Owners of private pools want the floor, the walls and the waterline cleaned without a hose or a cable in the water. They need a cordless robotic pool cleaner. One person sets it in; it drives itself about, brushes dirt loose, sucks it up and keeps it. It is emptied by hand, without tools and without being turned over. It works in chlorinated or salted water and dries in the sun. Its motors must stop when it leaves the water.

We mould plastic parts for garden equipment and will build the cleaner ourselves. Our moulds take slides that run square to the mould's opening, not inclined ones. Assembly is by hand, without alignment gauges. The cleaner has to share the charger of our other cordless goods, which gives 29.4 V and 2 A and suits packs of 25.2 V.

| Need | Target or limit |
|---|---|
| Yearly volume | 20,000 |
| Size, to fit our storage box | at most 550 × 450 × 280 mm |
| Mass, dry | at most 12 kg |
| Travel speed | 12 m/min |
| Power drawn | 100 W |
| Run time with all motors at rated load | at least 2 h |
| Protection | IP68, 3 m deep |
| Pull at the carrying grip, full of water | 200 N |
| Width brushed in one pass | at least 200 mm |
| Water filtered | at least 18 m³/h |
| Dirt held | at least 4 litres, down to 0.2 mm grains |
| Outside openings toward parts that can cut | closed to a child's finger, 8.6 mm |
| Cost, parts and assembly | about €190 |

# The design

**What the pool asks**

Dry, the cleaner weighs 10.5 kg, or 103 N. With its floats and ballast, it is about 7 N heavy in water. Three cases size it:

- Climbing a wall: 7 N along the wall. With a quarter of the body above the waterline this becomes 7 + 96/4 = 31 N.
- Three metres of water: 0.03 N/mm² on every sealed wall.
- Lifting out: 200 N at the grip, about half of it trapped water.

**1. Pumps that also push**

Water enters a 160 × 30 slot in the floor, passes a flap into a basket, and leaves through two pumps and the tail. Each 66 mm propeller has 25 mm of pitch and turns at 3,000 rpm. Without slip the pair would move 2 × 3,194 mm² × 1.25 m/s = 28.7 m³/h. I allow a quarter for slip and expect about 22, still to be tested.

Upright pumps are the alternative, and they would fit under 280 mm. The jets give about 5.5 N in all. Upright, they only press the cleaner on the wall, so the tyres need a friction of 7/5.5 = 1.3. Pointing aft and 20° upward, the jets push 5.2 N along the wall and 1.9 N onto it. The tyres then need (7 − 5.2)/1.9, or about 0.95. The pumps therefore lie down.

**2. One sealed motor a side for wheels and roller**

Each side has one 12 W gearmotor, and a speed difference between the sides steers. A 14-tooth pinion drives 68 teeth inside the rear wheel. A toothed belt joins the rear wheel to the front one, whose own ring gear drives half of the roller.

Separate roller motors would add two sealed shafts, two drivers and their leads. The cost aim rules them out.

- Speed: 12 m/min on 162 mm tyres is 23.6 rpm. Through 27:1 and 68:14 the motor turns at 3,090 rpm.
- Torque: 0.038 N m × 131 × 0.65 = 3.2 N m a side, or 79 N from both. The waterline case needs 31 N, so grip gives out before torque.
- Teeth: 3.2 N m / 68 mm = 47 N on acetal teeth 8 wide.
- Belt: if all the torque went forward, 3.2 N m / 35.7 mm = 90 N on a 12 mm wide belt.
- Roller: it turns 4.9 times as fast as the wheels, so its paddles move aft at about 0.5 m/s, or 0.3 m/s over the floor. They reach 1.2 mm past the floor and bend as they wipe.

**3. Frames that slide over the shafts**

The drive shafts reach 170 mm from the middle, while the chassis walls stand at 128. A one-piece tub could never receive the motor box from above. I use an ABS floor pan and two side frames that slide on from the sides. Of these, only the frames, which hold the axles, need glass-filled PBT.

A ring on each frame enters the motor cap's pocket with 0.14 mm of radial play. It puts the shaft's outer bush on the motor's axis without a gauge.

**4. Four shafts, one kind of cap**

Drives and pumps share one moulded cap. It holds a bearing and two lip seals in a single 16 mm bore, reamed after moulding so that all three sit true. An O-ring closes the cap on the box.

Battery, motors and main board lie in one dry box in the tail. Its lid seals on a 3 mm silicone cord squeezed by 0.7 mm. Water pressure presses the lid down harder. The box's floor is the widest flat wall: 0.47 × 0.03 × 123²/3.5² is about 17 MPa at 3 m, before its ribs are counted.

The pumps lean, and our moulds have no inclined slides. Their seats are therefore separate pieces, bonded into level windows in the hood.

**5. Dirt comes out at the top**

A drawer in the tail would meet the pumps, and a trap in the floor would mean turning the cleaner over. The dome's front is therefore a lid that opens 100°, and the basket lifts out through it. Basket and cover hold about 4.6 litres. Mesh of 150 microns covers 27,600 mm² of windows, so water passes at about 0.2 m/s.

A rib on the basket keeps it from seating the wrong way round. The foam in the lid's crown holds the basket down.

**6. Supply and leads**

A bought pack of 28 cells gives 25.2 V × 10.4 Ah = 262 Wh. Five sealed sockets on the hood serve panel, light, charger and the two flank sensors. They are coded so that the charger fits no low-voltage socket. Only the light's lead crosses the hinge, in a loop. Forks and grommets hold leads clear of the basket. Two electrodes tell water from air.

**Making 20,000 a year**

- Moulded ABS: shell, side and tail panels, pan, duct wall, wheel discs and trims, roller cores. Walls are mostly 2 to 3 mm with draft; show faces of shell, panels and discs are painted.
- Moulded PC-ABS: lid and cowl; in V0 grade the box, hood and pump seats. The lid lies tilted in its mould, so that its waist needs no slide. Moulded PC: light lens, control panel, sensor pods.
- Moulded PBT-GF30: frames, wheels, motor caps, tensioners, hinge parts.
- Moulded acetal: bushes, pinions, idlers, roller caps and support.
- Moulded TPE: tyres, roller sleeves, guide strip. Pressed silicone: box seal, flaps, power key, port cap.
- Moulded polypropylene: basket, cover and flap bar; glass-filled, the impellers. The meshes are die cut and welded in.
- Stainless 316: headed axles, turned roller shafts, stamped ballast.
- Bought: motors, pack, belts, bearings, lip seals, sockets, sensors, lid magnet, foam tape, screws.

**Assembly and service**

1. Build four motor units: seals into the cap, bearing on the shaft, motor into the cap.
2. Fit drives and battery to the box; fit board, sockets, pumps, duct wall and impellers to the hood.
3. Plug the leads with the hood held above the box, close it with 12 screws and leak test.
4. Fit ballast, flaps and tape to the pan, lower the box in and screw it from below.
5. Slide on the frames, then fit tail panel and rollers.
6. On each side fit belt, idlers, side panel and pinion, then wheels and discs. Press the tensioner down with 10 N and clamp it.
7. Plug the leads, drop in the basket, lower the finished top and fit its four screws from below.

Once its belt is slackened from inside, a wheel comes off with one screw under its snap-on disc.

**Check against the brief**

The model that follows doesn't yet have the extra foam for the walls, the floats for the basket's vents, seals at its latches, tighter gaps round lid and cowl or a lid catch of more resistant steel. They, the costing and the buyer's answers on the waterline and on a worn pack hold up its release.

- Size: met, 482 × 392 × 249 mm.
- Mass: met, 10.5 kg.
- Speed: met by the gearing at rated motor speed.
- Power: met by a limit. All motors at rated current would take 4.6 A × 25.2 V = 116 W, and about 118 W with light and electronics. Floor work is to be tested. The main board therefore slows the pumps to hold the total at 118 − 81 + 63 = 100 W. On 63 W instead of 81 they turn about 8% slower and push 15% less; flow and thrust are to be tested at that limit.
- Run time: met with a new pack, 262 Wh / 118 W = 2.2 h. Two hours take 236 Wh, so a pack that has lost a tenth of its capacity falls short. Must a worn pack still give 2 h? That is a question for the buyer.
- Charger: met; the port is rated 30 V and 3 A.
- IP68 at 3 m: to be tested; the lip seals are the wearing part.
- Lifting pull: to be tested at the grip. If the shell's four pegs alone took 200 N, each would see 4 MPa in shear.
- Brushed width: met, about 246 mm, with a 6 mm gap in the middle.
- Flow: to be tested; 22 m³/h expected. About a tenth leaks in round lid and cowl and bypasses the basket, which leaves about 20 filtered. With the pumps slowed to the 100 W limit it is about 18, without margin, so the gaps round lid and cowl must be made tighter.
- Dirt: volume met, 4.6 litres. Grains are missed: the 0.15 mm mesh stops 0.2 mm, but the cover's 3 mm vents can let some past. Small floats must shut them once the air is out. How they are caged and kept free of grit has to be worked out; whether all the air gets out as the cleaner sinks is to be tested. Mesh won't do: wet, it holds air against 4 × 0.072 N/m / 0.15 mm = 1.9 kPa, and the basket's 180 mm of water give only 1.8. Grains also pass the cover's latches, which stand 0.35 mm off the basket's wall at its windows and 1.8 mm at its rim, where the cover is notched; these gaps need a seal.
- Finger guard: met at the tail's grilles, with 7.7 mm slots. The drains under the floor are 12 mm wide, but lie over 150 mm from the blades. With the lid open and the basket out, nothing stands before the pumps. A magnet in the lid's foot therefore closes a Hall switch on the panel board, and the main board stops the pumps unless it is closed. At 20 mm the magnet gives about 4 mT, twice what the switch needs; once the lid's front is 10 mm up, next to nothing is left.
- Walls: missed. A friction of 0.95 on wet tile leaves no margin, and at the 100 W limit the tyres would need (7 − 4.4)/1.6 = 1.6. Foam must add 3 N of lift: at 4 N, the jets should carry it even at that limit, with 5.2 × 0.85 = 4.4 N. With a fifth less thrust, the tyres would need a friction of (4 − 3.5)/1.3 = 0.4. Where the foam keeps it level, and its tail on the wall, has to be worked out. On the floor, backing against the jets would then take a friction of 5.2/(4 + 1.9) = 0.9, so the main board slows the pumps for it.
- Waterline: missed on the jets alone, and the weakest point. With a quarter of the body out, the tyres would need a friction of (31 − 5.2)/1.9 = 13.6. Suction under the floor may help, but isn't counted here. With the foam it is still 4 + 99/4 = 29 N. Jets that carry this need 29/5.2 = 5.6 times the thrust, far beyond 100 W. Will the buyer accept brushing to just below the waterline?
- Emptying by hand: met as to tools and turning over. The lid should let go at about 14 N at its front, but its finger slot is only 70 mm from the hinge: 3.5 N m / 70 mm = 50 N, before friction. Whether users manage that is to be tested; if not, the catch must be softer or the slot lie further forward.
- Stopping out of water: to be tested. There is no emergency stop beyond the power key.
- Chlorine, salt and sun: to be tested. The lid catch is of 301 spring steel, which resists chlorides less than 316, so a more resistant spring grade has to be chosen.
- Moulds and hand assembly: met; no inclined slides and no alignment gauges.
- Volume: moulds, presses and dies suit 20,000 a year.
- Cost: not costed; parts and assembly hours have to be priced against the €190 before release. Two drive motors instead of four, one cap for four shafts, and glass-filled resin only where loads need it all serve it.

One more trade-off is the battery. The hood's screws enter from below, so changing the pack means taking off wheels and frames. That is workshop work.

design.py (build123d, millimetres) builds the pieces and their assembly, and ends with product, the parts list, where each made piece names the folder of its shop programs. Its other words: bodies: what moves as one, the first standing still; joins: how the copies of a body hold; joints: a tree, each at 0 in the pose drawn; stops: copies that meet at the end of a range; couples: gears, screws, belts and cables; rolls: how it runs on the floor; cables: drawn only; order: each copy with the way it comes from, and how far; show: about six seconds of the product at work; along: threaded on before the wire is fixed; bends: pressed aside as the other moves; limbs: a latch, tab or flap that bends as part of its piece; yearly: how many are made in a year; spec: the ratings, loads, sizes and flows of such a product; drives: what moves each axis. Part 1 of 4:

FILE: design.py
"""Cordless robotic pool cleaner. x runs across (+x is its left side), y aft, z up; the origin lies on the floor between the axles."""

import math
from functools import cache

from build123d import *


X, Y, Z = Vector(1, 0, 0), Vector(0, 1, 0), Vector(0, 0, 1)
SIDES = (1, -1)
CUT = Mode.SUBTRACT
WALL, DRAFT, LEAST_DRAFT, SEAM = 2.5, 0.7, 0.55, 0.4
SHUT_DRAFT = 3.5  # where a mould's halves shut on each other along the pull
THICK_FILLET, FILLET, THIN_FILLET = 2, 1.5, 0.9  # in the inside corners of walls of 3.5 to 4, 2.5 to 3, and 2
PILOT_29, CLEAR_29, BOSS_29 = 2.3, 3.2, 6.2  # thread-forming screws ST2.9
PILOT_39, CLEAR_39, BOSS_39 = 3.1, 4.3, 8.2  # thread-forming screws ST3.9


def lean(height, angle=DRAFT):
    return height * math.tan(math.radians(angle))


def polar(radius, angle, centre=(0, 0)):
    return centre[0] + radius * math.cos(math.radians(angle)), centre[1] + radius * math.sin(math.radians(angle))


def rect(u, v, width, height):
    return [(u + a * width / 2, v + b * height / 2) for a, b in ((-1, -1), (1, -1), (1, 1), (-1, 1))]


# Running gear. Pieces that turn about a cross axis have their z along it, measured from the robot's middle.
AXLE_Y, TYRE_R = 159, 81
FRONT, REAR = (-AXLE_Y, TYRE_R), (AXLE_Y, TYRE_R)
TYRE_IN, TYRE_CROWN, TYRE_OUT, TYRE_RIBS, TYRE_KEYS = 154, 159, 189, 32, 8
RIM_R, DISC_R, ARCH_R, ARCH_IN, ARCH_FULL = 73, 73.5, 83.5, 151.5, 161
TRIM_ANGLE, TRIM_TIP, TRIM_SHOULDER, TRIM_CORNER = 32, (69, 0), (58, -16), (26, 2.5)  # radius, angle
HOOK_ANGLE, HOOK_R, HOOK_BARB, PEG_R = TRIM_ANGLE - 11, 44, 1.2, 20
WEB_IN, WEB_OUT, HUB_IN, HUB_WAIST, HUB_OUT, GATE_FLAT = 171, 174, 149.5, 165, 181, RIM_R + 1.5
TYRE_STRETCH, SLEEVE_STRETCH = 0.005, 0.04  # their bores are moulded this share under their seats; fitted, they grow 0.3 and 0.6 in radius
AXLE_D, AXLE_END, BUSH_D, ROLLER_BUSH_D, BUSH_FLANGE, BUSH_PLAY = 12, 183, 16, 12, 1.7, 0.2
MODULE, PINION_TEETH, RING_TEETH, BACKLASH = 2, 14, 68, 0.4
PINION_IN, PINION_OUT, PINION_HUB_D = 155, 163, 14
GEAR_CENTRES = MODULE * (RING_TEETH - PINION_TEETH) / 2
DRIVE_ANGLE, ROLLER_ANGLE = 210, 228
DRIVE, ROLLER = polar(GEAR_CENTRES, DRIVE_ANGLE, REAR), polar(GEAR_CENTRES, ROLLER_ANGLE, FRONT)
BELT_PITCH, BELT_TEETH, BELT_IN, BELT_WIDTH, BELT_BAND, BELT_HEIGHT, BELT_TOOTH_R = 8, 111, 134, 12, 1.4, 8.2, 2.55  # HTD 8M, toothed on both faces
PULLEY_TEETH, IDLER_TEETH, PULLEY_IN, PULLEY_GROOVE_R, PULLEY_GROOVE_DEPTH, PULLEY_TIP_R = 28, 12, 132.5, 2.75, 3.6, 0.8  # HTD 8M
PULLEY_R, IDLER_R = (BELT_PITCH * teeth / (2 * math.pi) for teeth in (PULLEY_TEETH, IDLER_TEETH))
IDLER_Y, IDLER_Z, IDLER_FLANGE_R, IDLER_END, POST_D, POST_END = 116, 24, 17, 148, 11, 148.3
# A third idler presses on the belt's upper run. Its travel up and down takes belts from 1.6 short to 2.9 long
TENSIONER, TENSIONER_UP, TENSIONER_DOWN, TENSIONER_SCREW, TENSIONER_BOSS_END = (-62, 112), 6, 8, (-38, 117), 138
# With tyres and sleeves stretched on, the paddles sweep 1.2 and the fingers 0.2 past the floor, and bend over as they wipe it.
ROLLER_R, FINGER_R, ROLLER_IN, ROLLER_OUT, ROLLER_FLANGE_R, SLEEVE_R, CORE_R = 41.8, 40.8, 2, 124, 28.5, 22, 18.4
ROLLER_ROWS, PADDLES, PADDLE_WIDTH, FINGERS, PADDLE_ANGLE = 8, 4, 22, 10, 158
SHAFT_D, SHAFT_FLAT, SHAFT_CHAMFER, SHAFT_IN, SHAFT_NECK, SHAFT_BOSS_END = 7.85, 2.5, 0.5, 112, 127.7, 152  # roller and gearmotor shafts
SHAFT_SHOULDER = SHAFT_BOSS_END + BUSH_FLANGE + 0.3  # where a pinion stops
SHAFT_OUT = WEB_IN - 0.6  # shafts and pinions end just short of the wheel's web, which keeps them in
STUB_D = 12

# Chassis
FLOOR_Z, FLOOR_TOP, FRAME_IN, FRAME_OUT, BULKHEAD_Y, BULKHEAD_PARTING, PARTITION_Y = 14, 17, 128, 131, -149, 126, 192
NOSE_Z, CHEEK_R, CHEEK_OUT, BOSS_END = 86, 71, 151, 147.5
FRAME_NOSE = [(202, FLOOR_Z), (-AXLE_Y, FLOOR_Z), (-AXLE_Y, NOSE_Z - SEAM), (-224, NOSE_Z - SEAM), (-222, 116), (-210, 133), (-190, 140)]
FRAME_TAIL = [(202, 178), (207.5, 171), (207.5, 162), (203, 161), (214, 130), (221, 112), (221, 46), (216, 36), (216, 29)]
PAN_OUTLINE = [(BULKHEAD_Y - 1.3, BULKHEAD_PARTING), (BULKHEAD_Y, 20), (BULKHEAD_Y + 6, FLOOR_Z), (202, FLOOR_Z), (221, 33), (221, 35), (218.7, 35), (200.7, FLOOR_TOP),
               (BULKHEAD_Y + 7.2, FLOOR_TOP), (BULKHEAD_Y + 3, 21.2), (BULKHEAD_Y + 1.4, 150), (BULKHEAD_Y - 1, 150)]
PAN_SCREWS, PAN_PEG, PAN_PEG_D, LIP_IN, LIP_TOP, PAN_BOSS_IN = [(-144, 81), (-86, 19.5), (86, 19.5), (178, 19.5)], (-100, 26), 4, 124.8, 33, 117  # y, z
TAPE, TAPE_GAP = 3, 2.2  # square foam tape seals the suction room, and is squeezed by 27% or more
# The shell's seats on a frame. Its screws stand clear of the belts and are reached from below with the wheels on; the seats between them take pegs.
LEDGE_THICK, SCREW_LEDGES, PEG_LEDGES = 3, [(120, -156, 132), (140, 202.5, 165)], [(140, -20, 129), (140, 62, 143)]
TAB_SCREWS, TAB_IN = [(-84, 84), (-96, 46), (84, 84), (96, 46)], 148.5  # y, z of the side panel's tabs
TAIL_SCREW_X, TAIL_SEAT_Y, TAIL_SCREW_Z = 132.5, 221, (60, 100)
INLET_Y, INLET_WIDTH, INLET_DEPTH, INLET_TOP, INLET_CHAMFER = -50, 160, 30, 28, 1.2
# Forks on the hood and on the left frame keep the leads out of the basket's well: each slot pinches its lead's jacket
PANEL_LEAD_D, SENSOR_LEAD_D, FORK_PINCH, FORK_THICK, FORK_DEPTH = 3, 3.5, 0.4, 2, 4.5
HOOD_FORK_X, HOOD_FORK_Z, PANEL_FORK_Y, SENSOR_FORK_Y, FRAME_FORK_X, FRAME_FORK_Z, FRAME_FORKS = 80, 112, 69.5, 74.3, 119, 116, (8, -104)
STRIP_Y, STRIP_SCREWS, SEAT_Z = -18, [(-102, -41), (-70, -14), (0, -14), (70, -14), (102, -41)], 22
DRAIN_X, DRAIN_Y, STUD_Y, STUD_PITCH = 55, 32, 52, 40
SUPPORT_SCREWS, SUPPORT_SOLE = [(0, -136), (0, -122)], FLOOR_Z - 3.8
BAY_X, BAY_Y, BALLAST_Z, BALLAST_PITCH, BALLAST_HOLE, BALLAST_SIZE = 62, -130, 26, 70, 5, (104, 30, 4)
# Floats and ballast leave it about 7 N heavy in water, between the axles, with its buoyancy above its weight.
SIDE_FLOAT, SIDE_FLOAT_AT, FENDER_FLOAT, FENDER_FLOAT_AT = (22, 144, 57), (0, 46.5), (19, 116, 30), (131, 139.5)  # x, y, z sizes; y, z of the middle
WHEEL_FLOAT_D, WHEEL_FLOAT_BORE, WHEEL_FLOAT_HOLE, WHEEL_FLOAT_THICK = 135, 44, 16, 12

# Dry box and motors
BOX_HALF, BOX_FRONT, BOX_REAR, BOX_BOTTOM, BOX_TOP, BOX_WALL, BOX_CORNER, FLANGE, FLANGE_THICK = 106, 78, 210, 26, 86, 3.5, 10, 12, 4.2
BOX_FEET = [(s * 80, y) for s in SIDES for y in (95, 185)]
HOOD_SCREWS = [(x, y) for x in (-109, -36, 36, 109) for y in (BOX_FRONT - 7, BOX_REAR + 7)] + [(s * (BOX_HALF + 7), y) for s in SIDES for y in (143, 181)]
HOOD_TOP, SEAL_CORD, GROOVE_DEPTH = 148, 3, 2.3
LEAD_Y, LEAD_X, ELECTRODES = 106, {"right sensor": -42, "charger": -21, "light": 0, "panel": 21, "left sensor": 42}, [(s * 10, 125) for s in SIDES]
BOARD_Y, BOARD_Z, BOARD_SIZE, BOARD_HOLES = 113, 111.4, (108, 60, 1.6), [(x, y) for x in (-49.5, 49.5) for y in (-24, 12)]
SOCKETS = {  # x, y on the main board, and whether on its top
    "right sensor": (-36, -24, True), "charger": (-22, -24, True), "light": (-10, -24, True), "water": (1, -24, True), "panel": (17, -24, True), "left sensor": (36, -24, True),
    "right pump": (-39, 24, False), "right drive": (-26, 24, False), "right hall": (-13.5, 24, False), "battery": (0, 24, False),
    "left hall": (13.5, 24, False), "left drive": (26, 24, False), "left pump": (39, 24, False),
}
SMALL_RING, SMALL_RING_SEAT, SMALL_RING_DEPTH = (3, 0.8), 5, 0.62  # the O-ring under each motor screw's head
CAP_X, CAP_HALF, CAP_THICK, CAP_DEPTH, CAP_SCREW_R, COLLAR, COLLAR_D = 114.5, 25.5, 4, 18, 30, 9, 49
MOTOR_D, MOTOR_SCREW_R, SEAL_D, SEAL_WIDTH = 36, 14, 16, 5
GEARMOTOR_LENGTH, PUMP_MOTOR_LENGTH, CAP_POCKET_R, PILOT_DEPTH, PILOT_PLAY = 73, 50, 17.9, 4, 0.14
PUMP_X, PUMP_Y, PUMP_Z, PUMP_TILT = 78, 157, 122, 20
IMPELLER_R, IMPELLER_BLADES, IMPELLER_PITCH, IMPELLER_SEAT, DUCT_START, DUCT_END = 33, 4, 25, 23, 20, 55
PUMP_SHAFT_D, PUMP_FLAT, PUMP_FLAT_START, PUMP_SHOULDER, PUMP_SHAFT_END, IMPELLER_PLAY = 5, 2, 7, IMPELLER_SEAT - 2.5, IMPELLER_SEAT + 6.7, 0.1
BATTERY_Y, BATTERY_Z, CELL_PITCH, BATTERY_LENGTH, PAD_SIZE = 168.5, 31.7, 19, 69, (170, 44, 3)

# Filter basket
BASKET_Y, BASKET_HALF, BASKET_CHAMFER, BASKET_TOP, BASKET_WALL, BASKET_DRAFT = -22, (108, 86), 36, 138, 2.2, 1.5
COVER_TOP, CHIMNEY_TOP, FLAP_THICK, BAR_Y, BAR_SCREWS = 200, 58, 1.5, -26.5, (-66, 0, 66)
MESH_FOOT, MESH_SIZES, MESH_THICK = 30, ((132, 96), (88, 70)), 0.5
LATCH_Z, LATCH_WINDOW, LATCH_THICK, LATCH_GRIP, COVER_PLAY = 121, (26, 17), 1.8, 1.8, 0.35
VENT_X, VENT_PITCH, VENT_D = 48, 24, 3
KEY_RIB, KEY_RIB_X, KEY_RIB_Z = 11, -22, 98

# Skin
SEAM_LINE = [(-90, 129), (-70, 127), (-50, 128), (-20, 130), (20, 135), (50, 141), (70, 145), (98, 152), (112, 136)]  # y, z: shell on side panel
TAIL_LINE = [(0, 141), (30, 143), (50, 152), (92, 174), (140, 156), (200, 147)]  # x, z: shell on tail panel
FLANK_BOTTOM, TAIL_BOTTOM = 18, 35.4
LINER_R, LINER_DRAFT = 82.5, 3  # a side panel's wheel arches, at their inner edge
GRIP, GRIP_FOOT = [(55, -204), (70, -167.5)], 112
PANEL, PANEL_SEAT, PANEL_TOP, PANEL_SCREWS = [(76, -163.5), (92, -126)], 131, 141.5, [(s * x, y) for s in SIDES for x, y in ((70, -156), (81, -133))]
# The panel is potted with its leads on: the nose sensors pass two slots ahead of the bulkhead, and the plug a third behind it
NOSE_LEAD, PANEL_LEAD = (52, -156), (36, -137)
PANEL_SLOTS = [rect(*PANEL_LEAD, 30, 15), *(rect(s * NOSE_LEAD[0], NOSE_LEAD[1], 16, 9.4) for s in SIDES)]
HATCH = [(74, -111), (111, -74), (113, -56), (113, 27), (76, 66), (66, 100), (62, 136)]
NOSE_WINDOW_X, NOSE_WINDOW_Z, NOSE_WINDOW, BEVEL, GRIP_BLEND = 103, 112, (38, 22, 10), 1, 2
NOSE_POD_SEAT, NOSE_POD_SCREWS = 125, [(-9, -196), (9, -196)]
SIDE_WINDOW_Y, SIDE_WINDOW_Z, SIDE_WINDOW, SIDE_POD_SEAT, SIDE_POD_PITCH = 28.5, 86, (30, 16, 2), 147, 44
SENSOR_SIZE = (24, 10, 8)
GRILLE, GRILLE_BARS, GRILLE_SLOT, GRILLE_RAIL_Z = [(42, 108), (140, 114), (140, 150), (93, 168), (42, 141)], 7, 7.7, 133  # a child's finger, 8.6 across, passes no slot
PORT_Z, PORT_SEAT, PORT_RECESS, PORT_CAP, TETHER_X, TETHER_D = 103, 230, (54, 25), (42, 20), 16, 4
DOME_SEAM, DOME_SEAM_LEAN, DOME_GAP, RIM_GAP, LID_GAP = (76, 157), 12.5, 1.3, 0.15, 0.25
LAP, LAP_PLAY, LAP_THICK, TONGUE_FOOT = 3.5, 0.3, 1.7, 74.3  # the cowl's tongue under the lid's edge
SLOT_Y, SLOT_SIZE, SLOT_FLOOR = 28, (92, 35), 239
LENS_Y, LENS_Z, LENS_TILT, LENS_R, LENS_WIDTH, LENS_HEIGHT, LENS_DEPTH = -129.8, 176, 14, 148, 138, 6.2, 17.6
LID_TOE, LID_TOE_Z = [(0, -131.4), (30, -131.1), (52, -130.1), (65, -128.8), (77.5, -125.9), (89, -120), (98.5, -111), (108, -100)], 146  # the lid's foot ends in a land, not in a feather edge
LID_PULL = 47  # the lid leaves its mould forward and upward, at this angle from the level
HINGE, HINGE_X, HINGE_FOOT, HINGE_SEAT, LID_SWING = (116, 219), 34, (80, 224), 212, 100
COWL_WALL = 3.5  # it bears the lid's stop
# The cowl's tail runs out onto the deck, and ends on a land 1 high: x, y of its edge at a level, and its lean
COWL_TAIL, COWL_TAIL_Z, COWL_TAIL_LEAN = [(0, 222.8), (12, 222.1), (20, 219.6), (28, 213.4), (36, 204.2), (44, 194.2), (52, 186)], 155, 8
COWL_FEET = [(s * x, y, z) for s in SIDES for x, y, z in ((82, 102, 159.5), (24, 188, 166))]
CATCH_Y, CATCH_Z, CATCH_SCREW_X, STRIKER = -118, PANEL_SEAT - WALL, 7, (-112.3, 160.3)

PUMP_WAY = Vector(0, *polar(1, PUMP_TILT))
LID_WAY = Vector(0, *polar(1, 180 - LID_PULL))
LENS_PLACE = Location((0, LENS_Y, LENS_Z), (LENS_TILT, 0, 0))

# Sculpted surfaces: control nets of cubic B-splines, row by row from nose to tail, each row from the middle outward.
BODY_NET = [
    [(0, -235, 60), (50, -235, 60), (100, -234, 60), (138, -234, 60), (168, -234, 60), (188, -232, 60), (192, -215, 60), (193, -200, 60)],
    [(0, -233, 96), (50, -233, 96), (100, -232, 96), (138, -232, 97), (168, -231, 98), (187, -229, 98), (191, -213, 92), (193, -194, 60)],
    [(0, -229, 120), (50, -229, 120), (100, -227, 119), (138, -228, 122), (168, -229, 126), (186, -225, 126), (190, -208, 114), (193, -186, 60)],
    [(0, -219, 134), (50, -219, 134), (100, -216, 132), (138, -216, 139), (167, -221, 153), (186, -216, 149), (189, -200, 132), (193, -178, 60)],
    [(0, -196, 137), (50, -196, 137), (100, -194, 135), (138, -192, 150), (165, -194, 172), (186, -192, 165), (189, -183, 147), (193, -169, 60)],
    [(0, -165, 141), (50, -165, 141), (100, -163, 139), (138, -160, 154), (165, -159, 176), (186, -159, 171), (189, -159, 153), (193, -159, 60)],
    [(0, -130, 143), (50, -130, 143), (100, -128, 141), (138, -126, 150), (165, -124, 169), (186, -125, 165), (189, -128, 147), (193, -135, 60)],
    [(0, -95, 143), (50, -95, 143), (100, -95, 140), (136, -95, 140), (162, -94, 149), (186, -95, 146), (189, -97, 128), (193, -105, 60)],
    [(0, -68, 142), (50, -68, 142), (100, -68, 140), (130, -68, 139), (150, -68, 138), (163, -68, 137), (165, -70, 118), (168, -72, 60)],
    [(0, -30, 144), (50, -30, 144), (100, -30, 142), (130, -30, 141), (148, -30, 141), (160, -30, 141), (161, -30, 122), (164, -30, 60)],
    [(0, 20, 151), (50, 20, 151), (100, 20, 149), (130, 20, 148), (152, 20, 148), (164, 20, 148), (165, 20, 130), (168, 20, 60)],
    [(0, 70, 159), (50, 70, 159), (100, 70, 158), (135, 70, 158), (163, 70, 159), (178, 70, 159), (179, 70, 140), (183, 70, 60)],
    [(0, 115, 166), (50, 115, 166), (100, 115, 166), (138, 115, 168), (168, 115, 171), (187, 115, 171), (189, 115, 152), (193, 115, 60)],
    [(0, 160, 174), (50, 160, 175), (95, 160, 178), (138, 160, 177), (168, 160, 178), (187, 160, 178), (189, 158, 159), (193, 150, 60)],
    [(0, 200, 170), (50, 195, 176), (92, 190, 191), (138, 192, 183), (168, 193, 181), (187, 193, 180), (189, 186, 158), (193, 172, 60)],
    [(0, 229, 152), (50, 221, 160), (92, 205, 188), (138, 208, 182), (168, 210, 180), (188, 211, 179), (190, 202, 156), (193, 184, 60)],
    [(0, 238, 143), (50, 230, 144), (92, 214, 160), (138, 216, 156), (168, 218, 152), (189, 218, 151), (191, 209, 140), (193, 196, 60)],
    [(0, 243, 60), (50, 243, 60), (92, 243, 60), (138, 238, 60), (168, 233, 60), (190, 228, 60), (192, 218, 60), (193, 208, 60)],
]
DOME_NET = [
    [(0, -176, 115), (50, -176, 115), (102, -168, 115), (120, -130, 115), (128, -102, 115), (131, -88, 115)],
    [(0, -138, 141), (46, -138, 141), (94, -132, 141), (113, -102, 137), (124, -82, 129), (131, -76, 115)],
    [(0, -114, 152), (42, -113, 152), (85, -101, 153), (105, -78, 150), (123, -64, 137), (131, -63, 115)],
    [(0, -120, 164), (41, -119, 165), (82, -101, 168), (100, -68, 164), (121, -52, 143), (131, -51, 115)],
    [(0, -131, 174), (41, -129, 175), (83, -109, 180), (99, -62, 176), (121, -41, 149), (131, -39, 115)],
    [(0, -123, 189), (39, -121, 189), (79, -99, 193), (97, -53, 187), (120, -29, 155), (131, -26, 115)],
    [(0, -96, 216), (36, -94, 216), (75, -76, 213), (95, -38, 198), (119, -15, 161), (131, -12, 115)],
    [(0, -54, 240), (34, -53, 239), (72, -42, 233), (93, -15, 208), (118, 2, 166), (130, 6, 115)],
    [(0, 0, 250), (33, 0, 250), (69, 4, 245), (90, 16, 213), (114, 26, 169), (128, 30, 115)],
    [(0, 60, 250), (32, 60, 250), (67, 60, 247), (85, 60, 214), (107, 60, 171), (122, 60, 115)],
    [(0, 115, 235), (30, 115, 234), (62, 113, 232), (76, 111, 205), (93, 109, 171), (110, 107, 115)],
    [(0, 168, 205), (24, 168, 204), (48, 166, 202), (60, 163, 188), (72, 160, 167), (88, 155, 115)],
    [(0, 210, 172), (16, 210, 172), (32, 208, 171), (42, 204, 164), (52, 200, 152), (65, 192, 115)],
    [(0, 229, 152), (10, 229, 152), (21, 228, 151), (30, 224, 147), (38, 219, 139), (47, 213, 115)],
    [(0, 238, 115), (9, 238, 115), (18, 237, 115), (26, 234, 115), (33, 229, 115), (38, 224, 115)],
]
FLANK_NET = [  # the +x side panel, each row from the bottom up; close pairs of points draw the creases over the sill and under the shoulder
    [(140, -150, 2), (140, -135, 20), (140, -122, 41), (140, -116, 56), (140, -112, 81), (140, -116, 101), (140, -121, 113), (140, -130, 130), (140, -145, 155), (140, -150, 175)],
    [(140, -125, 2), (182, -124, 16), (185, -106, 38), (186, -98, 54), (187, -90, 81), (188, -94, 104), (188, -100, 117), (188, -112, 132), (188, -122, 160), (140, -125, 175)],
    [(140, -102, 2), (178, -100, 12), (183, -84, 33), (184, -77, 50), (186, -69, 81), (187, -74, 104), (186, -80, 117), (183, -94, 130), (182, -97, 158), (140, -98, 175)],
    [(140, -86, 2), (166, -84, 11), (163, -70, 32), (163, -67, 39), (163, -60, 81), (164, -62, 106), (164, -65, 117), (165, -69, 126), (164, -69, 156), (140, -70, 175)],
    [(140, -45, 2), (166, -44, 11), (156.5, -38, 30), (156.5, -37, 34), (157, -32, 81), (159, -30, 117), (159, -30, 121), (161, -30, 127), (161, -30, 156), (140, -30, 175)],
    [(140, 25, 2), (164, 24, 11), (156.5, 23, 24), (156.5, 23, 28), (157, 20, 81), (157, 20, 106), (157, 20, 109), (166, 20, 130), (165, 20, 158), (140, 20, 175)],
    [(140, 84, 2), (163, 82, 11), (158, 74, 20), (158, 70, 27), (158, 55, 76), (158, 56, 94), (158, 57, 98), (180, 69, 139), (179, 70, 164), (140, 70, 180)],
    [(140, 102, 2), (176, 100, 12), (181, 86, 30), (184, 77, 47), (186, 69, 78), (187, 72, 98), (187, 80, 116), (186, 98, 143), (185, 104, 168), (140, 104, 185)],
    [(140, 125, 2), (182, 124, 16), (185, 106, 38), (186, 98, 54), (187, 90, 81), (188, 95, 103), (188, 104, 122), (188, 122, 146), (188, 130, 170), (140, 130, 188)],
    [(140, 150, 2), (140, 135, 20), (140, 122, 41), (140, 116, 56), (140, 112, 81), (140, 116, 101), (140, 122, 115), (140, 135, 135), (140, 148, 165), (140, 152, 188)],
]
TAIL_NET = [  # each row from the middle outward, rows from the top down
    [(0, 170, 192), (25, 170, 192), (55, 170, 192), (95, 170, 192), (130, 170, 192), (160, 170, 192), (170, 170, 190)],
    [(0, 220, 182), (25, 217, 182), (55, 206, 182), (95, 202, 182), (130, 204, 182), (160, 205, 182), (172, 170, 178)],
    [(0, 234, 142), (25, 232, 142), (55, 220, 142), (95, 215, 142), (130, 215, 142), (160, 214, 142), (172, 170, 142)],
    [(0, 238, 112), (25, 238, 112), (55, 232, 112), (95, 229, 112), (130, 228, 112), (160, 225, 112), (172, 170, 112)],
    [(0, 238, 92), (25, 238, 92), (55, 237, 92), (95, 236, 92), (130, 235, 92), (160, 232, 92), (172, 170, 92)],
    [(0, 235, 58), (25, 235, 58), (55, 235, 58), (95, 234, 58), (130, 233, 58), (160, 231, 58), (172, 170, 58)],
    [(0, 219, 26), (25, 219, 26), (55, 219, 26), (95, 219, 26), (130, 219, 26), (160, 218, 26), (172, 170, 30)],
    [(0, 170, 12), (25, 170, 12), (55, 170, 12), (95, 170, 12), (130, 170, 12), (160, 170, 12), (170, 170, 14)],
]
NETS = {"body": (BODY_NET, Z, True), "dome": (DOME_NET, Z, True), "flank": (FLANK_NET, X, False), "tail": (TAIL_NET, Y, True)}


# ---------------------------------------------------------------- features that many pieces share

def spot(axis, level, u, v):
    """The point at `level` along X, Y or Z, and at u, v along the two other axes."""
    return Vector(level, u, v) if axis == X else Vector(u, level, v) if axis == Y else Vector(u, v, level)


def both(half):
    """A symmetric outline from its half."""
    return [*half, *((-u, v) for u, v in half[::-1] if u)]


def grown(points, by):
    """An outline with every side moved outward."""
    corners = [Vector(*p) for p in points]
    sides = [(b - a).normalized() for a, b in zip(corners, corners[1:] + corners[:1])]
    turn = Z if sum(a.cross(b).Z for a, b in zip(corners, corners[1:] + corners[:1])) > 0 else -Z
    moved = [p + (a + b).cross(turn) * (by / (1 + a.dot(b))) for p, a, b in zip(corners, sides[-1:] + sides, sides)]
    return [(p.X, p.Y) for p in moved]


def sketch(points, radius=0):
    """A polygon with rounded corners."""
    twice_area = sum(a[0] * b[1] - b[0] * a[1] for a, b in zip(points, [*points[1:], points[0]]))
    with BuildSketch() as outline:
        Polygon(*(points if twice_area > 0 else points[::-1]), align=None)
        if radius:
            fillet(outline.vertices(), radius)
    return outline.sketch.face()


def prism(points, axis, start, end, radius=0, draft=DRAFT):
    """An outline drawn along an axis from start to end; it narrows by the draft on its way."""
    plane = Plane(axis * start, z_dir=axis if end > start else -axis)
    face = sketch([tuple(plane.to_local_coords(spot(axis, start, *p)))[:2] for p in points], radius)
    way = Z * abs(end - start)
    return (Solid.extrude_taper(face, way, draft) if draft else Solid.extrude(face, way)).moved(plane.location)


def slab(points, axis, start, end, radius=0, draft=DRAFT, mode=Mode.ADD):
    add(prism(points, axis, start, end, radius, draft), mode=mode)


def cone(at, way, d, length, draft=DRAFT):
    plane = Plane(at, z_dir=way)
    return Solid.make_cone(d / 2, d / 2 - lean(length, draft), length, plane) if draft else Solid.make_cylinder(d / 2, length, plane)


def posts(places, axis, start, end, d, draft=DRAFT, mode=Mode.ADD):
    """Round posts along an axis, d across at their start."""
    add([cone(spot(axis, start, *p), axis if end > start else -axis, d, abs(end - start), draft) for p in places], mode=mode)


def holes(places, axis, start, end, d, draft=0):
    posts(places, axis, start, end, d, draft, CUT)


def pilots(places, axis, start, end, d):
    """Cored holes for thread-forming screws, d across half-way down."""
    holes(places, axis, start, end, d + lean(abs(end - start), LEAST_DRAFT), LEAST_DRAFT)


def turned(*profile, mode=Mode.ADD):
    """Revolves a profile of (radius, z) about z."""
    revolve(Plane.XZ * sketch(profile), Axis.Z, mode=mode)


def pattern(shape, count, first=0, mode=Mode.ADD):
    add([shape.rotate(Axis.Z, first + 360 * k / count) for k in range(count)], mode=mode)


def edges_at(part, z, *radii):
    """A part's edges on one level; with radii, only its arcs about z that have one of them."""
    level = [edge for edge in part.edges() if all(abs((edge @ u).Z - z) < 0.01 for u in (0, 0.5, 1))]
    return [edge for edge in level if not radii or any(all(abs(math.hypot(*tuple(edge @ u)[:2]) - r) < 0.25 for u in (0, 0.3, 1)) for r in radii)]


def inside_corners(part):
    """The edges at which two of a part's faces meet in a hollow corner of about a right angle."""
    sides = {}
    for face in part.faces():
        for edge in face.edges():
            sides.setdefault(edge, []).append(face)
    pairs = [(edge, *(face.normal_at(edge @ 0.5) for face in faces)) for edge, faces in sides.items() if len(faces) == 2]
    return [edge for edge, a, b in pairs if abs(a.dot(b)) < 0.5 and part.is_inside(edge @ 0.5 + (a - b) * 0.1)]


def flatted(d, flat, start, end, draft=0):
    """A shaft or bore with one flat, toward +x."""
    with BuildSketch(Plane.XY.offset(start)) as section:
        Circle(d / 2)
        with Locations((flat + d / 2, 0)):
            Rectangle(d, d, mode=CUT)
    face, way = section.sketch.face(), Z * (end - start)
    return Solid.extrude_taper(face, way, draft) if draft else Solid.extrude(face, way)


def finer(points):
    """Halves the steps of a cubic B-spline's control polygon."""
    out = [points[0]]
    for before, point, after in zip(points, points[1:], points[2:]):
        out += [(before + point) / 2, (before + point * 6 + after) / 8]
    return out + [(points[-2] + points[-1]) / 2, points[-1]]


@cache
def hull(name, wall=0.0):
    """The solid under a sculpted surface, closed by a flat back. With a wall, the room inside it."""
    net, up, symmetric = NETS[name]
    rows = [[Vector(-x, y, z) for x, y, z in row[:0:-1]] * symmetric + [Vector(*p) for p in row] for row in net]
    for _ in range(4):
        rows = list(zip(*(finer(row) for row in rows)))
    last, end, back = len(rows) - 1, len(rows[0]) - 1, rows[0][0].dot(up) - wall

    def normal(i, j):
        return (rows[i][min(j + 1, end)] - rows[i][max(j - 1, 0)]).cross(rows[min(i + 1, last)][j] - rows[max(i - 1, 0)][j]).normalized()

    inward = -wall if normal(last // 2, end // 2).dot(up) > 0 else wall

    def point(i, j):
        p = rows[i][j] + normal(i, j) * inward
        return p + up * (back - p.dot(up)) if i in (0, last) or j in (0, end) else p

    face = Face.make_surface_from_array_of_points([[point(i, j) for j in range(end + 1)] for i in range(last + 1)], tol=0.03, min_deg=3, max_deg=3)
    return Solid(Shell([face, Face(face.outer_wire())]))


def to_shell(start, way=Z):
    """How far a wall may reach from a point, to end a seam's width under the shell."""
    return max((p - Vector(start)).dot(way) for p, _ in hull("body", WALL).find_intersection_points(Axis(start, way))) - SEAM


def hollowed(outside, room, *openings):
    with BuildPart() as piece:
        add(outside)
        add(room, mode=CUT)
        if openings:
            add(list(openings), mode=CUT)
    return piece.part


def mirrored(part):
    with BuildPart() as piece:
        add(part)
        mirror(about=Plane.YZ, mode=Mode.REPLACE)
    return piece.part


# ---------------------------------------------------------------- skin: each piece is its outside less its room

def nose_windows(out=0):
    width, height, radius = NOSE_WINDOW
    return [prism(rect(s * NOSE_WINDOW_X, NOSE_WINDOW_Z, width + 1 + 2 * out, height + 1 + 2 * out), Y, -265, -212, radius + 0.5 + out) for s in SIDES]


def openings(body):
    """The edges round the openings in a body's sculpted face."""
    face = body.faces().filter_by(GeomType.BSPLINE).sort_by(SortBy.AREA)[-1]
    return [edge for wire in face.inner_wires() for edge in wire.edges()]


@cache
def shell_outside():
    with BuildPart() as body:
        add(hull("body"))
        slab(both(GRIP), Z, 145, GRIP_FOOT, 8, 1, CUT)
        fillet(openings(body), GRIP_BLEND)
        add(nose_windows(), mode=CUT)
        chamfer([edge for edge in openings(body) if edge.center().Y < -215], BEVEL)
        slab(grown(both(PANEL), SEAM), Z, 150, PANEL_SEAT, 3.4, mode=CUT)
        fillet(edges_at(body, PANEL_SEAT), THIN_FILLET)
        slab(rect(0, PANEL[1][1], 10, 2.2), Z, 150, PANEL_SEAT + 0.5, mode=CUT)  # room for the vestige of the panel's gate
        add([cone((x, y, z + 20), -Z, BOSS_39 + 2, 20) for x, y, z in COWL_FEET], mode=CUT)
    return body.part


@cache
def shell_room():
    with BuildPart() as room:
        add(hull("body", WALL))
        # The grip's collar, the control panel's tray and the cups for the cowl's feet
        slab(grown(both(GRIP), WALL), Z, 145, GRIP_FOOT, 10.5, 1, CUT)
        slab(grown(both(PANEL), SEAM + WALL), Z, 150, PANEL_SEAT - WALL, 5.9, mode=CUT)
        fillet(openings(room), FILLET)
        add([cone((x, y, z + 20), -Z, BOSS_39 + 2 + 2 * WALL, 20 + WALL) for x, y, z in COWL_FEET], mode=CUT)
        # The hatch for the basket and the edges all round
        slab(both(HATCH), Z, 100, 200, 6, 0)
        slab([(-260, 40), (-260, NOSE_Z), (-212, NOSE_Z), (-205, 100), (-110, 100), *SEAM_LINE, (260, 136), (260, 40)], X, -200, 200, draft=0)
        slab(both([*TAIL_LINE, (200, 100)]), Y, 180, 260, draft=0)
        for s in SIDES:
            posts([FRONT, REAR], X, s * ARCH_FULL, s * ARCH_IN, 2 * ARCH_R, 30)
            posts([FRONT, REAR], X, s * ARCH_FULL, s * 200, 2 * ARCH_R, 0)
            slab([(s * ARCH_IN, 50), (s * ARCH_IN, 124), (s * 200, 158), (s * 200, 50)], Y, -260, -190, draft=0)
        add([prism(rect(s * 70, 121, 1.6, 62), Z, 154, 180, draft=-DRAFT) for s in SIDES], mode=CUT)  # ribs beside the hatch
        # Bosses for the frames, the nose pods and the catch
        pods = [(s * NOSE_WINDOW_X + x, y, NOSE_POD_SEAT) for s in SIDES for x, y in NOSE_POD_SCREWS] + [(s * CATCH_SCREW_X, CATCH_Y, CATCH_Z) for s in SIDES]
        seats, pegs = ([(s * x, y, z) for s in SIDES for x, y, z in ledges] for ledges in (SCREW_LEDGES, PEG_LEDGES))
        add([cone(p, Z, BOSS_29, 18, -DRAFT) for p in pods] + [cone(p, Z, BOSS_39, 18, -DRAFT) for p in seats], mode=CUT)
        add([cone(p, Z, BOSS_29, 18, -DRAFT) for p in pegs] + [cone(p, -Z, CLEAR_39 - 0.3, 5, 3) for p in pegs], mode=CUT)
        add([cone(Vector(p) - Z, Z, PILOT_29, 10.7 if p[1] == CATCH_Y else 9, 0) for p in pods] + [cone(Vector(p) - Z, Z, PILOT_39, 11.8, 0) for p in seats])
        add([cone((x, y, z - 4), Z, CLEAR_39, 6, 0) for x, y, z in COWL_FEET])
        posts(PANEL_SCREWS, Z, PANEL_SEAT - 4, PANEL_SEAT + 2, CLEAR_29, 0)
        add([prism(outline, Z, PANEL_SEAT - 4, PANEL_SEAT + 2, 2, 0) for outline in PANEL_SLOTS])
    return room.part


def make_shell():
    return hollowed(shell_outside(), shell_room())


@cache
def flank_outside():
    with BuildPart() as body:
        add(hull("flank"))
        slab(rect(SIDE_WINDOW_Y, SIDE_WINDOW_Z, *SIDE_WINDOW[:2]), X, 154, 170, SIDE_WINDOW[2], -DRAFT, CUT)
        chamfer(openings(body), BEVEL)
        posts([FRONT, REAR], X, TAB_IN + WALL, 200, 2 * LINER_R, -LINER_DRAFT, CUT)
    return body.part


@cache
def flank_room():
    ears = [(SIDE_WINDOW_Y + s * SIDE_POD_PITCH / 2, SIDE_WINDOW_Z) for s in SIDES]
    with BuildPart() as inside_arches:
        posts([FRONT, REAR], X, 135, 200, 2 * ARCH_R - 4, 0)
        for y, z in TAB_SCREWS:
            slab(rect(y - math.copysign(7, y), z, 25, 11), X, TAB_IN, 160, 4, 0, CUT)
        posts(TAB_SCREWS, X, 145, 161, CLEAR_29, 0)
    with BuildPart() as beyond:
        slab(rect(0, 95, 340, 220), X, 135, 200, draft=0)
        slab([(-112, FLANK_BOTTOM), (-112, 120), *((y, z - SEAM) for y, z in SEAM_LINE[:-2]), *((y - SEAM, z - SEAM) for y, z in SEAM_LINE[-2:]), (112, FLANK_BOTTOM)], X, 135, 200, draft=0, mode=CUT)
    with BuildPart() as room:
        add(hull("flank", WALL))
        posts([FRONT, REAR], X, TAB_IN, 200, 2 * LINER_R + 4.2, -LINER_DRAFT, CUT)  # the wheel arches' liners
        fillet([edge for edge in room.faces().filter_by(GeomType.BSPLINE).sort_by(SortBy.AREA)[-1].edges() if edge.bounding_box().max.X > 160], THIN_FILLET)
        posts(ears, X, SIDE_POD_SEAT, 165, BOSS_29, -DRAFT, CUT)
        posts(ears, X, SIDE_POD_SEAT - 1, SIDE_POD_SEAT + 7.7, PILOT_29, 0)
        add(inside_arches.part)
        add(beyond.part)
    return room.part


@cache
def make_left_side_panel():
    return hollowed(flank_outside(), flank_room())


def make_right_side_panel():
    return mirrored(make_left_side_panel())


TAIL_SCREWS = [(s * TAIL_SCREW_X, z) for s in SIDES for z in TAIL_SCREW_Z]


@cache
def tail_outside():
    with BuildPart() as body:
        add(hull("tail"))
        posts(TAIL_SCREWS, Y, TAIL_SEAT_Y + WALL, 245, 9, -1, CUT)
        slab(rect(0, PORT_Z, *PORT_RECESS), Y, PORT_SEAT, 245, PORT_RECESS[1] / 2 - 0.5, -5, CUT)
        fillet(body.faces().filter_by(Plane.XZ).sort_by(Axis.Y)[-1].edges(), THIN_FILLET)
    return body.part


@cache
def tail_room():
    pitch = (GRILLE[1][0] - GRILLE[0][0] - GRILLE_SLOT) / GRILLE_BARS
    with BuildPart() as grille:
        slab(GRILLE, Y, 190, 245, 3, 0)
        add([prism(rect(GRILLE[0][0] + GRILLE_SLOT / 2 + (k + 0.5) * pitch, 140, pitch - GRILLE_SLOT, 80), Y, 190, 245, draft=0) for k in range(GRILLE_BARS)], mode=CUT)
        slab(rect(90, GRILLE_RAIL_Z, 120, 2.6), Y, 190, 245, draft=0, mode=CUT)
        mirror(about=Plane.YZ)
    with BuildPart() as beyond:
        slab(rect(0, 100, 380, 220), Y, 160, 250, draft=0)
        edge = [(x, z - SEAM) for x, z in TAIL_LINE[:-1]]
        slab(both([*edge, (CHEEK_OUT, 153.9), (CHEEK_OUT, TAIL_BOTTOM)]), Y, 160, 250, draft=0, mode=CUT)
    with BuildPart() as room:
        add(hull("tail", WALL))
        posts(TAIL_SCREWS, Y, TAIL_SEAT_Y, 245, 13.5, -1, CUT)
        slab(grown(rect(0, PORT_Z, *PORT_RECESS), 2.2), Y, PORT_SEAT - WALL, 245, PORT_RECESS[1] / 2 + 1.7, -5, CUT)
        fillet(openings(room), THIN_FILLET)
        posts(TAIL_SCREWS, Y, 215, 230, CLEAR_39, 0)
        posts([(0, PORT_Z)], Y, 220, 235, 12.3, 0)
        posts([(-TETHER_X, PORT_Z)], Y, 220, 235, TETHER_D, 0)
        add(grille.part)
        add(beyond.part)
    return room.part


def make_tail_panel():
    return hollowed(tail_outside(), tail_room())


def behind_seam(offset):
    """All that lies aft of the seam between lid and cowl."""
    y, z = DOME_SEAM
    return prism([(y + offset + lean(h - z, DOME_SEAM_LEAN), h) for h in (100, 400)] + [(400, 400), (400, 100)], X, -200, 200, draft=0)


def deck(gap=RIM_GAP):
    return hull("body").moved(Pos(0, 0, gap))


def along_lid(y, z):
    """A frame at y, z whose z is the lid's pull."""
    return Plane((0, y, z), x_dir=X, z_dir=LID_WAY).location


def lid_slot(wall):
    """The pocket in the lid's crown; it runs down and aft, so that a finger hooks under its rear lip."""
    width, length = SLOT_SIZE
    outline = rect(0, 0, width + 2 * wall + 0.5, length * LID_WAY.Z + 2 * wall + 0.5)
    with BuildPart() as pocket:
        add(prism(outline, Z, 20, -35, 4 + wall).moved(along_lid(SLOT_Y, 249)))
        split(bisect_by=Plane.XY.offset(SLOT_FLOOR - wall), keep=Keep.TOP)
        fillet(edges_at(pocket, SLOT_FLOOR - wall), THIN_FILLET)
    return pocket.part


FOOT_PITCH, FOOT_ROWS = 18, 16
FOOT_SCREWS = [(side * FOOT_PITCH / 2, y) for side in SIDES for y in (0, -FOOT_ROWS)]
ARM_FEET = [along_lid(*HINGE_FOOT) * Pos(s * HINGE_X, 0, 0) for s in SIDES]
ARM_SCREWS = [foot * Pos(*p, 0) for foot in ARM_FEET for p in FOOT_SCREWS]
MAGNET_SIZE, MAGNET_COVER = (20, 6, 3), 0.6  # the rest of its pocket is filled with epoxy, which keeps the water off
MAGNET_SEAT = along_lid(-114.2, 146.6) * Pos(-26, 0, 0)  # behind the panel board's Hall switch, and beside the catch


def striker():  # a rib on the lid's waist; the catch holds on its upper ramp and is led on by the lower one
    ramps = prism([STRIKER, polar(14, 181 - LID_PULL, STRIKER), (-120, 156), (-115.8, 151.5)], X, -2, 2, draft=0)
    return ramps.intersect(prism(rect(0, 0, 1.7, 30), Z, 15, -6).moved(along_lid(*STRIKER))).solids()[0]


def before_lid():
    """All that lies ahead of the land on the lid's foot."""
    edge = [(-x, y) for x, y in LID_TOE[:0:-1]] + LID_TOE
    with BuildPart() as ahead:
        with BuildSketch(Plane.XY.offset(LID_TOE_Z)):
            with BuildLine():
                Spline(*edge)
                Polyline(edge[-1], (150, edge[-1][1]), (150, -200), (-150, -200), (-150, edge[0][1]), edge[0])
            make_face()
        extrude(amount=40, dir=-Z)
    return ahead.part


@cache
def lid_outside():
    with BuildPart() as body:
        add(hull("dome"))
        add([lid_slot(0), before_lid()], mode=CUT)
    return body.part


@cache
def lid_room():
    with BuildPart() as room:
        add(hull("dome", WALL))
        add(lid_slot(2.2), mode=CUT)
        fillet(openings(room), THIN_FILLET)
        add([cone(p.position, LID_WAY, BOSS_29, 38, -DRAFT) for p in ARM_SCREWS], mode=CUT)
        add([prism(rect(side * FOOT_PITCH / 2, -FOOT_ROWS / 2, 1.4, FOOT_ROWS), Z, 1, 37, draft=-LEAST_DRAFT).moved(foot) for foot in ARM_FEET for side in SIDES], mode=CUT)
        add([cone(p.position - LID_WAY, LID_WAY, PILOT_29 + 0.1, 14, LEAST_DRAFT) for p in ARM_SCREWS])
        add([cone(Vector(x, SLOT_Y + 6, SLOT_FLOOR) - LID_WAY * 7, LID_WAY, 2.5, 10, 0) for x in (-12, 0, 12)])  # air vents
        add([striker().moved(Pos(x, 0, 0)) for x in (-9, 0, 9)], mode=CUT)
        # The magnet's seat
        add(prism(rect(0, 0, MAGNET_SIZE[0] + 3, MAGNET_SIZE[1] + 3), Z, 0, 8, draft=-DRAFT).moved(MAGNET_SEAT), mode=CUT)
        add(prism(rect(0, 0, MAGNET_SIZE[0] + 0.3, MAGNET_SIZE[1] + 0.3), Z, -1, MAGNET_COVER + MAGNET_SIZE[2], draft=LEAST_DRAFT).moved(MAGNET_SEAT))
        add(behind_seam(-DOME_GAP / 2))
        add(deck(LID_GAP))
    return room.part


def lens_outline(play):
    with BuildSketch(Plane.XZ) as outline:
        SlotOverall(LENS_WIDTH + 2 * play, LENS_HEIGHT + 2 * play)
    return outline.sketch.face()


def lens_slot():
    return Solid.extrude(lens_outline(0.1).moved(Pos(0, -120, 0)), Y * 155).moved(LENS_PLACE)


def make_lid():
    return hollowed(lid_outside(), lid_room(), lens_slot())


def make_lid_magnet():
    with BuildPart() as magnet:
        slab(rect(0, 0, *MAGNET_SIZE[:2]), Z, 0, MAGNET_SIZE[2], draft=0)
    return magnet.part


BLOCK_SCREW_X, BLOCK_SCREW_PITCH = 12, 22
BLOCK_SCREWS = [(s * (HINGE_X + BLOCK_SCREW_X), HINGE[0] + side * BLOCK_SCREW_PITCH / 2) for s in SIDES for side in SIDES]


def tongue_gaps(draft=0):
    return [prism(rect(s * HINGE_X, 90, 30 + 2 * lean(38, draft), 60), Z, 260, 200, draft=draft) for s in SIDES]


def behind_cowl():
    """All that lies aft of the land on the cowl's tail."""
    edge = [(-x, y) for x, y in COWL_TAIL[:0:-1]] + COWL_TAIL
    with BuildSketch(Plane.XY.offset(COWL_TAIL_Z)) as outline:
        with BuildLine():
            Spline(*edge)
            Polyline(edge[-1], (100, edge[-1][1]), (100, 260), (-100, 260), (-100, edge[0][1]), edge[0])
        make_face()
    way = Vector(0, -lean(45, COWL_TAIL_LEAN), 45)
    return Solid.extrude(outline.sketch.face().moved(Pos(-way)), way * 2)


@cache
def cowl_outside():
    with BuildPart() as body:
        add(hull("dome"))
        add(behind_seam(DOME_GAP / 2), mode=Mode.INTERSECT)
        add(behind_cowl(), mode=CUT)
        with BuildPart():  # the tongue, with gaps where the hinge arms pass and the air gets out
            add(hull("dome", WALL + LAP_PLAY))
            add(behind_seam(-LAP), mode=Mode.INTERSECT)
            slab(rect(0, 240, 300, 240), Z, 100, 300, draft=0, mode=CUT)
            add(tongue_gaps(SHUT_DRAFT), mode=CUT)
            slab(rect(0, TONGUE_FOOT - 20, 300, 40), Z, 170, 100, draft=SHUT_DRAFT, mode=CUT)  # a flat for the gate
    return body.part


@cache
def cowl_room():
    with BuildPart() as room:
        add(hull("dome", COWL_WALL))
        with BuildPart(mode=CUT):  # the tongue's root
            add(behind_seam(-2 * LAP))
            add([behind_seam(LAP), hull("dome", WALL + LAP_PLAY + LAP_THICK), *tongue_gaps()], mode=CUT)
        add(deck())
        slab(rect(0, 220, 160, 60), Z, 100, 145, draft=0)
        posts(BLOCK_SCREWS, Z, HINGE_SEAT, 240, BOSS_29 + 0.8, -DRAFT, CUT)
        add([cone(p, Z, BOSS_39, 45, -DRAFT) for p in COWL_FEET], mode=CUT)
        add([cone((x, y, HINGE_SEAT - 1), Z, PILOT_29 + 0.1, 8.3 if y > HINGE[0] else 17, LEAST_DRAFT) for x, y in BLOCK_SCREWS])
        add([cone(Vector(p) - Z, Z, PILOT_39, 29.5 if p[1] < 150 else 17, LEAST_DRAFT) for p in COWL_FEET])
    return room.part


def make_cowl():
    return hollowed(cowl_outside(), cowl_room())


def lens_band(outer, inner):
    """The lens's outline between two depths behind its front."""
    with BuildSketch() as band:
        with Locations((0, LENS_R)):
            Circle(LENS_R - outer)
            Circle(LENS_R - inner, mode=CUT)
    return band.sketch.face()

LIGHT_BOARD_Z, LED_DEPTH, RESISTOR_DEPTH, LIGHT_WIRE_DEPTH, TRAY_PLAY = -1.3, 6.2, 9.5, 12, 0.3
LED_ANGLES = [5.2 * (k - 4.5) for k in range(10)]


def behind_lens(depth, angle):
    return polar(LENS_R - depth, angle - 90, (0, LENS_R))


def light_tray(play):
    """The outline of the room for the light board."""
    with BuildSketch() as tray:
        add(lens_band(3.4 + play, LENS_DEPTH - 2.6 - play))
        Rectangle(LENS_WIDTH - 7 - 2 * play, 80, mode=Mode.INTERSECT)
        fillet(tray.vertices(), 1)
    return tray.sketch.face()


def make_light_lens():
    half = LENS_HEIGHT / 2 + 0.2
    with BuildPart() as lens:
        with BuildSketch(Plane.YZ):
            with BuildLine():
                ThreePointArc((1.4, -half), (0, 0), (1.4, half))
                Polyline((1.4, half), (LENS_DEPTH - 0.1, half), (LENS_DEPTH, 0), (LENS_DEPTH - 0.1, -half), (1.4, -half))
            make_face()
        revolve(axis=Axis((0, LENS_R, 0), Z))
        extrude(lens_outline(0).moved(Pos(0, -5, 0)), 50, dir=Y, mode=Mode.INTERSECT)
        extrude(light_tray(TRAY_PLAY - THIN_FILLET).moved(Pos(0, 0, LIGHT_BOARD_Z)), 6, taper=-1, mode=CUT)
        fillet(edges_at(lens, LIGHT_BOARD_Z), THIN_FILLET)
    return lens.part


def make_light_board():
    with BuildPart() as board:
        extrude(light_tray(TRAY_PLAY), 1)
    return board.part


GASKET, PANEL_BOARD, PANEL_BOARD_Y = 1.0, (128, 29, 1.6), -144.7
PANEL_FOOT = PANEL_SEAT + GASKET - 0.2
GASKET_OUTLINE, GASKET_CORNER = grown(both(PANEL), -0.6), 2.4  # clear of the tray's fillet
KEY_Y, KEY_PITCH, KEY_D, KEY_FLANGE_D, KEY_FLANGE = -151, 20, 10, 14, 0.8
POWER_KEY, TOUCH_KEYS = (0, KEY_Y), [(KEY_PITCH * k, KEY_Y) for k in range(-3, 4) if k]
LAMP_Y, LAMP_POCKET_D, LAMP_POCKET = KEY_Y + 6.5, 4, 1  # a lamp behind each touch key shines through the smoked panel
LAMPS = [(x, LAMP_Y) for x, _ in TOUCH_KEYS]
PANEL_LEAD_Z = PANEL_TOP - WALL - PANEL_BOARD[2] - 1.7


def make_control_panel():
    foot = PANEL_FOOT
    with BuildPart() as panel:
        slab(both(PANEL), Z, foot, PANEL_TOP, 3)
        slab(grown(both(PANEL), -2.2), Z, foot, PANEL_TOP - WALL, 1.2, mode=CUT)
        fillet(edges_at(panel, PANEL_TOP - WALL), THIN_FILLET)
        posts(PANEL_SCREWS, Z, foot, PANEL_TOP - WALL, BOSS_29, -DRAFT)
        pilots(PANEL_SCREWS, Z, foot, foot + 7.2, PILOT_29)
        holes([POWER_KEY], Z, PANEL_TOP - WALL, PANEL_TOP, KEY_D)
        holes([POWER_KEY], Z, PANEL_TOP - WALL, PANEL_TOP - WALL + KEY_FLANGE, KEY_FLANGE_D + 0.8)
        holes(LAMPS, Z, PANEL_TOP - WALL, PANEL_TOP - WALL + LAMP_POCKET, LAMP_POCKET_D, DRAFT)
    return panel.part


def make_power_key():
    """Lies flush in the panel, 0.25 over a 3.4 N switch, which 3 m of water presses with 1.5 N. The board squeezes its flange."""
    r, flange = KEY_D / 2, KEY_FLANGE + 0.15
    with BuildPart() as key:
        turned((r - 1, 0), (KEY_FLANGE_D / 2, 0), (KEY_FLANGE_D / 2, flange), (r, flange), (r, WALL - 0.3), (r - 0.3, WALL), (0, WALL), (0, 1.8), (r - 1, 1.8))
    return key.part


def make_panel_potting():
    top = PANEL_TOP - WALL
    with BuildPart() as resin:
        slab(grown(both(PANEL), -2.2), Z, PANEL_FOOT, top, 1)
        add(make_control_panel(), mode=CUT)
        slab(rect(0, PANEL_BOARD_Y, PANEL_BOARD[0] + 0.2, PANEL_BOARD[1] + 0.2), Z, top, top - PANEL_BOARD[2] - 3.2, draft=0, mode=CUT)
        for x, y, way in ((*PANEL_LEAD, -1), *((s * NOSE_LEAD[0], NOSE_LEAD[1], 1) for s in SIDES)):  # where the leads' jackets lie in it
            slab(rect(x, y + way * 2.5, 3.2, 8), Z, PANEL_FOOT, top - 2, 1.5, 0, CUT)
    return resin.solids().sort_by(SortBy.VOLUME)[-1]


def make_panel_gasket():
    with BuildPart() as gasket:
        slab(GASKET_OUTLINE, Z, 0, GASKET, GASKET_CORNER, 0)
        holes(PANEL_SCREWS, Z, 0, GASKET, CLEAR_29)
        add([prism(outline, Z, 0, GASKET, 2, 0) for outline in PANEL_SLOTS], mode=CUT)
    return gasket.part


def make_panel_board():
    with BuildPart() as board:
        slab(rect(0, 0, *PANEL_BOARD[:2]), Z, 0, PANEL_BOARD[2], 1, 0)
    return board.part


NOSE_PANE_Y = -215


def make_nose_pod():
    """A dark tunnel behind the nose's opening, closed by a pane; the sensor sits behind the pane."""
    width, height, radius = NOSE_WINDOW
    with BuildPart() as pod:
        slab(rect(0, 0, width + 4.4, height + 4.4), Y, NOSE_PANE_Y, -230, radius + 2.2)
        slab(rect(0, 0, width + 4.4, height + 4.4), Y, NOSE_PANE_Y, -203, radius + 2.2)
        slab(rect(0, 0, width + 0.4, height + 0.4), Y, -230, NOSE_PANE_Y, radius, mode=CUT)
        slab(rect(0, 0, width, height - 1), Y, -203, NOSE_PANE_Y + 2, radius - 0.5, mode=CUT)
        fillet(pod.faces().filter_by(Plane.XZ).filter_by_position(Axis.Y, NOSE_PANE_Y - 1, NOSE_PANE_Y + 3).edges(), THIN_FILLET)
        slab([(-232, -15), (-228.2, -15), (-226.6, -5), (-225, 0), (-222.5, 7), (-217.2, 15), (-232, 15)], X, -25, 25, draft=0, mode=CUT)
        seat = NOSE_POD_SEAT - NOSE_WINDOW_Z
        slab(rect(0, seat - WALL / 2, 26, WALL + 0.34), Y, NOSE_PANE_Y, -191, draft=LEAST_DRAFT)
        holes(NOSE_POD_SCREWS, Z, seat - 3, seat + 1, CLEAR_29)
    return pod.part


SIDE_PANE_X = 157


def make_side_pod():
    width, height, radius = SIDE_WINDOW
    back = SIDE_POD_SEAT - WALL
    with BuildPart() as pod:
        slab(rect(0, 0, SIDE_POD_PITCH + 8, height + 2), Z, back, SIDE_POD_SEAT, 4, 0)
        slab(rect(0, 0, width - 0.2, height - 0.2), Z, SIDE_POD_SEAT, SIDE_PANE_X, radius)
        slab(rect(0, 0, width - 4, height - 4), Z, back, SIDE_PANE_X - 2, 1.2, mode=CUT)
        fillet(edges_at(pod, SIDE_PANE_X - 2) + list(pod.faces().filter_by(Plane.XY).sort_by(Axis.Z)[1].inner_wires()[0].edges()), THIN_FILLET)
        holes([(s * SIDE_POD_PITCH / 2, 0) for s in SIDES], Z, back, SIDE_POD_SEAT, CLEAR_29)
    return pod.part


ARM_THICK, ARM_R, ARM_WIDTH, ARM_LINK_ANGLE, PIN_LENGTH = 6, 36, 10, 253.3, 16
BLOCK_FACE = ARM_THICK / 2 + 0.25


def arm_foot():
    """A frame on the arm's foot, with z toward the lid."""
    return Plane((HINGE_FOOT[0] - HINGE[0], HINGE_FOOT[1] - HINGE[1], 0), x_dir=Z, z_dir=(LID_WAY.Y, LID_WAY.Z, 0)).location


def make_hinge_arm():
    """A gooseneck about the hinge's axis (z): it passes under the cowl's edge, and its straight link stops against that edge."""
    foot_place = arm_foot()
    with BuildPart() as arm:
        with BuildSketch():
            with BuildLine():
                neck = CenterArc((0, 0), ARM_R, 179, ARM_LINK_ANGLE - 179)
            SlotArc(neck, ARM_WIDTH)
            SlotCenterPoint(polar(ARM_R / 2, ARM_LINK_ANGLE), (0, 0), ARM_WIDTH - 1)
            Circle(5)
        extrude(amount=ARM_THICK / 2, both=True, taper=0)
        add([prism(rect(-FOOT_ROWS / 2, -1.5, FOOT_ROWS + 9, 3.14), X, 0, s * 13.5, draft=LEAST_DRAFT).moved(foot_place) for s in SIDES])
        add(prism([(-FOOT_ROWS - 4, -1), (0, -1), (-12, -23)], X, -2, 2, draft=0).moved(foot_place))  # gusset
        add(prism(rect(0, 0, 30, 14), Z, 0.08, 6, draft=0).moved(foot_place), mode=CUT)
        add([cone((*p, 1), -Z, CLEAR_29, 5, 0).moved(foot_place) for p in FOOT_SCREWS], mode=CUT)
        holes([(0, 0)], Z, -3, 3, 4.2)
    return arm.part


LID_FLOAT_Z = COVER_TOP + SEAM


def float_grooves():
    """One for the light's lead, and one over each row of the cover's vents."""
    return [prism(rect(x, 0, width, 220), Z, LID_FLOAT_Z, LID_FLOAT_Z + 4, draft=draft) for x, width, draft in ((0, 3, SHUT_DRAFT), (VENT_X, 9, 5), (-VENT_X, 9, 5))]


def make_lid_float():
    """Fills the lid's crown. It holds the basket down on the inlet, and its groove grips the light's lead."""
    with BuildPart() as block:
        slab([(-96, LID_FLOAT_Z), (66, LID_FLOAT_Z), (65.8, 205), (37, 236), (15, 236), (-5, 257), (-95, 257)], X, -110, 110, draft=0)
        add(hull("dome", WALL), mode=Mode.INTERSECT)
        add(float_grooves(), mode=CUT)
    return block.part
